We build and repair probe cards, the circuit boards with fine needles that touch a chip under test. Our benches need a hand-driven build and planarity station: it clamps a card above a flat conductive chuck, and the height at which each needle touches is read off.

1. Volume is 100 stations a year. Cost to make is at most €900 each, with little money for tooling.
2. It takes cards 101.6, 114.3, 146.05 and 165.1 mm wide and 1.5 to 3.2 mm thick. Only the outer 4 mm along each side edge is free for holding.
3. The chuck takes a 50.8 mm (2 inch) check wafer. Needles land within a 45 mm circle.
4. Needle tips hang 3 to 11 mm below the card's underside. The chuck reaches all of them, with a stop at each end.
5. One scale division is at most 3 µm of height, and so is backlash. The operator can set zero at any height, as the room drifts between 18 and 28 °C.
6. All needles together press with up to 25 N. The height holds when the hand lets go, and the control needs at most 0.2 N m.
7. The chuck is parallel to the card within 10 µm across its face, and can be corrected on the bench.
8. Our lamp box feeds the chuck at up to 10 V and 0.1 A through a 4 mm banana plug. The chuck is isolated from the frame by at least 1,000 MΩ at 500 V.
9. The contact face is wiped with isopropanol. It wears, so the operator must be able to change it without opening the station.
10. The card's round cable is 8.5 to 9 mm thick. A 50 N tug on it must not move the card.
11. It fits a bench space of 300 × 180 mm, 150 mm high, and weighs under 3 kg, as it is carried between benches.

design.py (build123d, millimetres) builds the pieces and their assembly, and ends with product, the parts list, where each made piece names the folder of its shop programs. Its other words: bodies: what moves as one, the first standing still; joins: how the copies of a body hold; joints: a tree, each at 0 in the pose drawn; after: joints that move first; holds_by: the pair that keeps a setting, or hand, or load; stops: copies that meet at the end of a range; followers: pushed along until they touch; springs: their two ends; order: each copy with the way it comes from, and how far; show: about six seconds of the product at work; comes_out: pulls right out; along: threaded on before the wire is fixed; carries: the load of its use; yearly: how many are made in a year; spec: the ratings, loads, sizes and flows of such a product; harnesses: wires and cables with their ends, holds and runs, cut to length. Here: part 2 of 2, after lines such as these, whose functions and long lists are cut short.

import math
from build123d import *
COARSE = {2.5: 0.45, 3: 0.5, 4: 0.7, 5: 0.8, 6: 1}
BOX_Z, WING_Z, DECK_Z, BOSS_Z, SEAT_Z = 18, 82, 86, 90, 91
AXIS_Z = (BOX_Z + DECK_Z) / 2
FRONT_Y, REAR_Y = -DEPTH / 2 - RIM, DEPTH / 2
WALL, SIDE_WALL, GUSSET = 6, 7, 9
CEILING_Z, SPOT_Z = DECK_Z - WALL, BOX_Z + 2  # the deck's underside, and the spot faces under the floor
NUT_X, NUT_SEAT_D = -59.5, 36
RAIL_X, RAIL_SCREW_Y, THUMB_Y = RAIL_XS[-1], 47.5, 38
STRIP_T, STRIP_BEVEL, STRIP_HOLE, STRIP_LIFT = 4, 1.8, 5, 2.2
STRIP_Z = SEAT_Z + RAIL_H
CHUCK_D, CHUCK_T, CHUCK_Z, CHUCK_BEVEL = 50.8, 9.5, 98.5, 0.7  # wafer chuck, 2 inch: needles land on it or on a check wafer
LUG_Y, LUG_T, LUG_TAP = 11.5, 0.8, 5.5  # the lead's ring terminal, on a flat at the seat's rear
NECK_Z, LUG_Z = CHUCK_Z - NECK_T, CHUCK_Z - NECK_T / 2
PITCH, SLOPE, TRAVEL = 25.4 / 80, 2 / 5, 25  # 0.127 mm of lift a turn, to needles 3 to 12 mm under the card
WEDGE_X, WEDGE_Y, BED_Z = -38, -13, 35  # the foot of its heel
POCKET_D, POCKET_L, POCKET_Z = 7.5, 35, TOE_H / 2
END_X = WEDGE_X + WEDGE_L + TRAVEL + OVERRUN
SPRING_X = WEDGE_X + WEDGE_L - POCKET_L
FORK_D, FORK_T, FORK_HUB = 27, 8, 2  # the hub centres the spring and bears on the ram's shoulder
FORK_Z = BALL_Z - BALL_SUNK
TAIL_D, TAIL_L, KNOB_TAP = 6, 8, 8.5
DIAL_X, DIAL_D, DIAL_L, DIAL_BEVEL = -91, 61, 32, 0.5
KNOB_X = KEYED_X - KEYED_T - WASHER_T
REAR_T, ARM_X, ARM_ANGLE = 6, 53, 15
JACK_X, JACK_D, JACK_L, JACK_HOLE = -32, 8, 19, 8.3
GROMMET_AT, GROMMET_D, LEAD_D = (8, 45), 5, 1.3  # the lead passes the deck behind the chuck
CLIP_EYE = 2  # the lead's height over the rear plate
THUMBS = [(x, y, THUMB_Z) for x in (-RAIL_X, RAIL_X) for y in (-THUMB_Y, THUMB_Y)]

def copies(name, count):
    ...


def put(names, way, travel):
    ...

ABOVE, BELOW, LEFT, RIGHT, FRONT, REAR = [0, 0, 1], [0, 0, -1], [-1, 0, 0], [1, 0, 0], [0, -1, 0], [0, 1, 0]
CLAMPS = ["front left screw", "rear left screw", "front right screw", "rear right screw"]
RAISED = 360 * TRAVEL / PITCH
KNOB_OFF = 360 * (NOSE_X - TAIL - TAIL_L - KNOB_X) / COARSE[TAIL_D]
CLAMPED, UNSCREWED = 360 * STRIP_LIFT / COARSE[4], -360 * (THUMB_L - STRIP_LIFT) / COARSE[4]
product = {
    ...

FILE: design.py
    "bodies": {
        "frame": ["Body-1"],  # the rails unscrew to suit each card width and the cable cap opens on its screws
        "dial": ["Spindle-1", "Spindle ball-1", "Stop collar-1", "Spring pin-1", "Keyed washer-1", "Wave washer-1"],
        "drum": ["Dial-1"],
        "knob": ["Lock knob-1"],
        "wedge": ["Wedge-1"],
        "chuck": ["Ram-1", "Ram ball-1", "Insulator-1", "Chuck seat-1", "Chuck-1", "Lug screw-1", "Fork-1", "Set screw-1"],
        "left strip": ["Clamp strip-1"],
        "right strip": ["Clamp strip-2"],
        **{name: [copy] for name, copy in zip(CLAMPS, copies("Thumbscrew", 4))},
    },
    "joins": [["Guide bush-1", "Body-1", "glue"], ["Guide pin-1", "Body-1", "press"], ["Ram ball-1", "Fork-1", "press"],
              ["Spindle ball-1", "Spindle-1", "press"], ["Spring guide-1", "Track-1", "press"],
              ["Spring pin-1", "Spindle-1", "press"], ["Spring pin-1", "Stop collar-1", "press"],
              ["Insulator-1", "Ram-1", "glue"], ["Chuck seat-1", "Insulator-1", "glue"], ["Grommet-1", "Body-1", "snap"],
              ["Window-1", "Body-1", "glue"], ["Lead clip-1", "Rear plate-1", "glue"]],
    "joints": [
        {"name": "dial", "type": "screw", "on": "frame", "moves": "dial", "at": [NUT_X, 0, AXIS_Z], "axis": RIGHT, "pitch": PITCH, "range": [0, RAISED]},
        {"name": "lock", "type": "screw", "on": "dial", "moves": "knob", "at": [KNOB_X, 0, AXIS_Z], "axis": RIGHT, "pitch": COARSE[TAIL_D],
         "range": [KNOB_OFF, 0], "comes_out": True},
        {"name": "zero", "type": "hinge", "on": "dial", "moves": "drum", "at": [DIAL_X, 0, AXIS_Z], "axis": RIGHT, "after": {"lock": -360},
         "holds_by": ["Keyed washer-1", "Dial-1"]},  # the knob squeezes the dial between washer and spindle shoulder
        {"name": "wedge", "type": "slide", "on": "frame", "moves": "wedge", "at": [0, WEDGE_Y, BED_Z], "axis": RIGHT, "range": [0, TRAVEL]},
        {"name": "lift", "type": "slide", "on": "frame", "moves": "chuck", "at": [0, 0, AXIS_Z], "axis": ABOVE, "range": [0, TRAVEL * SLOPE]},
        # The loose strips fall by their weight, rise further as the thumbscrews back off, and are clamped by them
        *[{"name": name, "type": "slide", "on": "frame", "moves": name, "at": [x, 0, STRIP_Z], "axis": ABOVE, "range": [0, STRIP_LIFT], "holds_by": "hand"}
          for name, x in (("left strip", -RAIL_X), ("right strip", RAIL_X))],
        *[{"name": name, "type": "screw", "on": "frame", "moves": name, "at": at, "axis": BELOW, "pitch": COARSE[4], "range": [UNSCREWED, CLAMPED], "comes_out": True}
          for name, at in zip(CLAMPS, THUMBS)],
    ],
    "stops": [
        {"joint": "dial", "at": 0, "between": ["Stop collar-1", "Spindle nut-1"]},
        {"joint": "dial", "at": RAISED, "between": ["Spindle-1", "Spindle nut-1"]},
        {"joint": "lock", "at": 0, "between": ["Lock knob-1", "Wave washer-1"]},
        {"joint": "left strip", "at": 0, "between": ["Clamp strip-1", "Left rail-1"]},
        {"joint": "right strip", "at": 0, "between": ["Clamp strip-2", "Right rail-1"]},
        {"joint": "left strip", "at": STRIP_LIFT, "between": ["Clamp strip-1", "Thumbscrew-1"]},
        {"joint": "right strip", "at": STRIP_LIFT, "between": ["Clamp strip-2", "Thumbscrew-3"]},
        *[{"joint": name, "at": CLAMPED, "between": [f"Thumbscrew-{n + 1}", f"Clamp strip-{n // 2 + 1}"]} for n, name in enumerate(CLAMPS)],
    ],
    "followers": [{"joint": "wedge", "between": ["Wedge-1", "Spindle ball-1"], "toward": -1},
                  {"joint": "lift", "between": ["Ram ball-1", "Wedge-1"], "toward": -1}],
    "springs": [{"copy": "Ram spring-1", "from": ["chuck", [0, 0, FORK_Z + FORK_T]], "to": ["frame", [0, 0, CEILING_Z]]},
                {"copy": "Wedge spring-1", "from": ["wedge", [SPRING_X, WEDGE_Y, BED_Z + POCKET_Z]], "to": ["frame", [END_X, WEDGE_Y, BED_Z + POCKET_Z]]}],
    "harnesses": [{
        "name": "Chuck lead", "after": "Lug screw-1",  # its other end is soldered just before the rear plate closes
        "ends": {"chuck": {"on": "Chuck seat-1", "by": "ring M3", "at": [0, LUG_Y, LUG_Z], "out": RIGHT, "row": REAR},
                 "jack": {"on": "Jack-1", "by": "solder", "at": [JACK_X, REAR_Y + REAR_T - JACK_L, AXIS_Z], "out": RIGHT}},
        "holds": {"deck": {"by": "Grommet-1", "at": [*GROMMET_AT, DECK_Z - WALL / 2], "along": BELOW},
                  "relief": {"by": "Lead clip-1", "at": [0, REAR_Y - CLIP_EYE, AXIS_Z], "along": RIGHT}},
        "runs": [["chuck", 52, "deck", 70, "relief", 36, "jack"]],
        "wires": [["CHUCK", "chuck.1", "jack.1", "AWG24 silicone black", 0.2]],
    }],
    "order": [
        {"put": ["Body-1"]},
        put("Guide bush-1", ABOVE, 40), put("Guide pin-1", ABOVE, 50), put("Window-1", ABOVE, 10), put("Grommet-1", ABOVE, 15),
        put("Oil cover-1", ABOVE, 10), put(copies("Cover screw", 2), ABOVE, 15),
        {"group": "fork", "steps": [{"put": ["Fork-1"]}, put("Ram ball-1", BELOW, 10), put("Ram spring-1", ABOVE, 10)]},
        {"put": ["@fork"], "path": [[0, 0, -10], [0, -90, 0]]},
        {"group": "ram", "steps": [{"put": ["Ram-1"]}, put("Insulator-1", ABOVE, 15), put("Chuck seat-1", ABOVE, 15)]},
        put("@ram", ABOVE, 90), put("Set screw-1", REAR, 70),
        put("Tail bush-1", BELOW, 25), put(copies("Bush washer", 3), BELOW, 20), put(copies("Bush screw", 3), BELOW, 30),
        {"group": "slide", "steps": [{"put": ["Track-1"]}, put("Spring guide-1", RIGHT, 40),
                                     put("Wedge spring-1", LEFT, 90), put("Wedge-1", LEFT, 65), put("Keeper screw-1", ABOVE, 35)]},
        put("@slide", FRONT, 90),  # up to the fence, with the ram held up
        put(copies("Track screw", 2), BELOW, 40),
        {"group": "spindle", "steps": [{"put": ["Spindle-1"]}, put("Spindle ball-1", RIGHT, 10), put("Spindle nut-1", RIGHT, 60),
                                       put("Stop collar-1", RIGHT, 20), put("Spring pin-1", FRONT, 30)]},
        put("@spindle", LEFT, 60), put(copies("Flange screw", 3), LEFT, 80),
        put("Pointer-1", LEFT, 40), put(copies("Pointer screw", 2), LEFT, 50),
        put("Dial-1", LEFT, 50), put("Keyed washer-1", LEFT, 15), put("Wave washer-1", LEFT, 15), put("Lock knob-1", LEFT, 15),
        put("Lug screw-1", REAR, 15), put("Chuck-1", ABOVE, 15),
        {"group": "back", "steps": [{"put": ["Rear plate-1"]}, put("Jack-1", REAR, 25), put("Jack nut-1", FRONT, 20), put("Lead clip-1", FRONT, 10),
                                    put("Cable block-1", REAR, 10), put("Cable cap-1", REAR, 10), put(copies("Block screw", 2), FRONT, 30)]},
        put("@back", REAR, 30), put(copies("Rear screw", 4), REAR, 20),
        put(["Left rail-1", "Right rail-1"], ABOVE, 40), put(copies("Rail screw", 4), ABOVE, 45),
        # An indicator is now swept from the ledges over the chuck, and the tail bush is tapped across and tightened
        put(copies("Heel screw", 4), ABOVE, 15), put(copies("Clamp strip", 2), ABOVE, 10), put(copies("Thumbscrew", 4), ABOVE, 20),
        put("Nameplate-1", FRONT, 10), put(copies("Nameplate screw", 4), FRONT, 15),
    ],
    "show": [
        {"move": {name: CLAMPED for name in CLAMPS}, "seconds": 1},
        {"move": {"dial": RAISED}, "seconds": 2.5},
        {"move": {"dial": 0}, "seconds": 2},
        {"move": {name: 0 for name in CLAMPS}, "seconds": 1},
    ],
    "carries": [{"on": ["Chuck-1"], "newtons": 25}],
    "spec": {
        "mates": [["Chuck-1", "wafer chuck 50.8", [0, 0, CHUCK_Z + CHUCK_T], ABOVE], ["Left rail-1", "probe card 165.1"],
                  ["Right rail-1", "probe card 165.1"], ["Jack-1", "banana plug 4"]],
        "wafer": CHUCK_D, "range_c": [18, 28], "volts": 10, "watts": 1, "grams": 2700,  # the power is a separate lamp box's
        "work": [{"drive": "dial", "by": "finger", "out": "lift", "travel": TRAVEL * SLOPE, "newtons": 25}],
        "loads": [{"on": "Chuck-1", "newtons": 25, "way": BELOW}, {"joint": "dial", "newton_metres": 0.2}],
    },
}
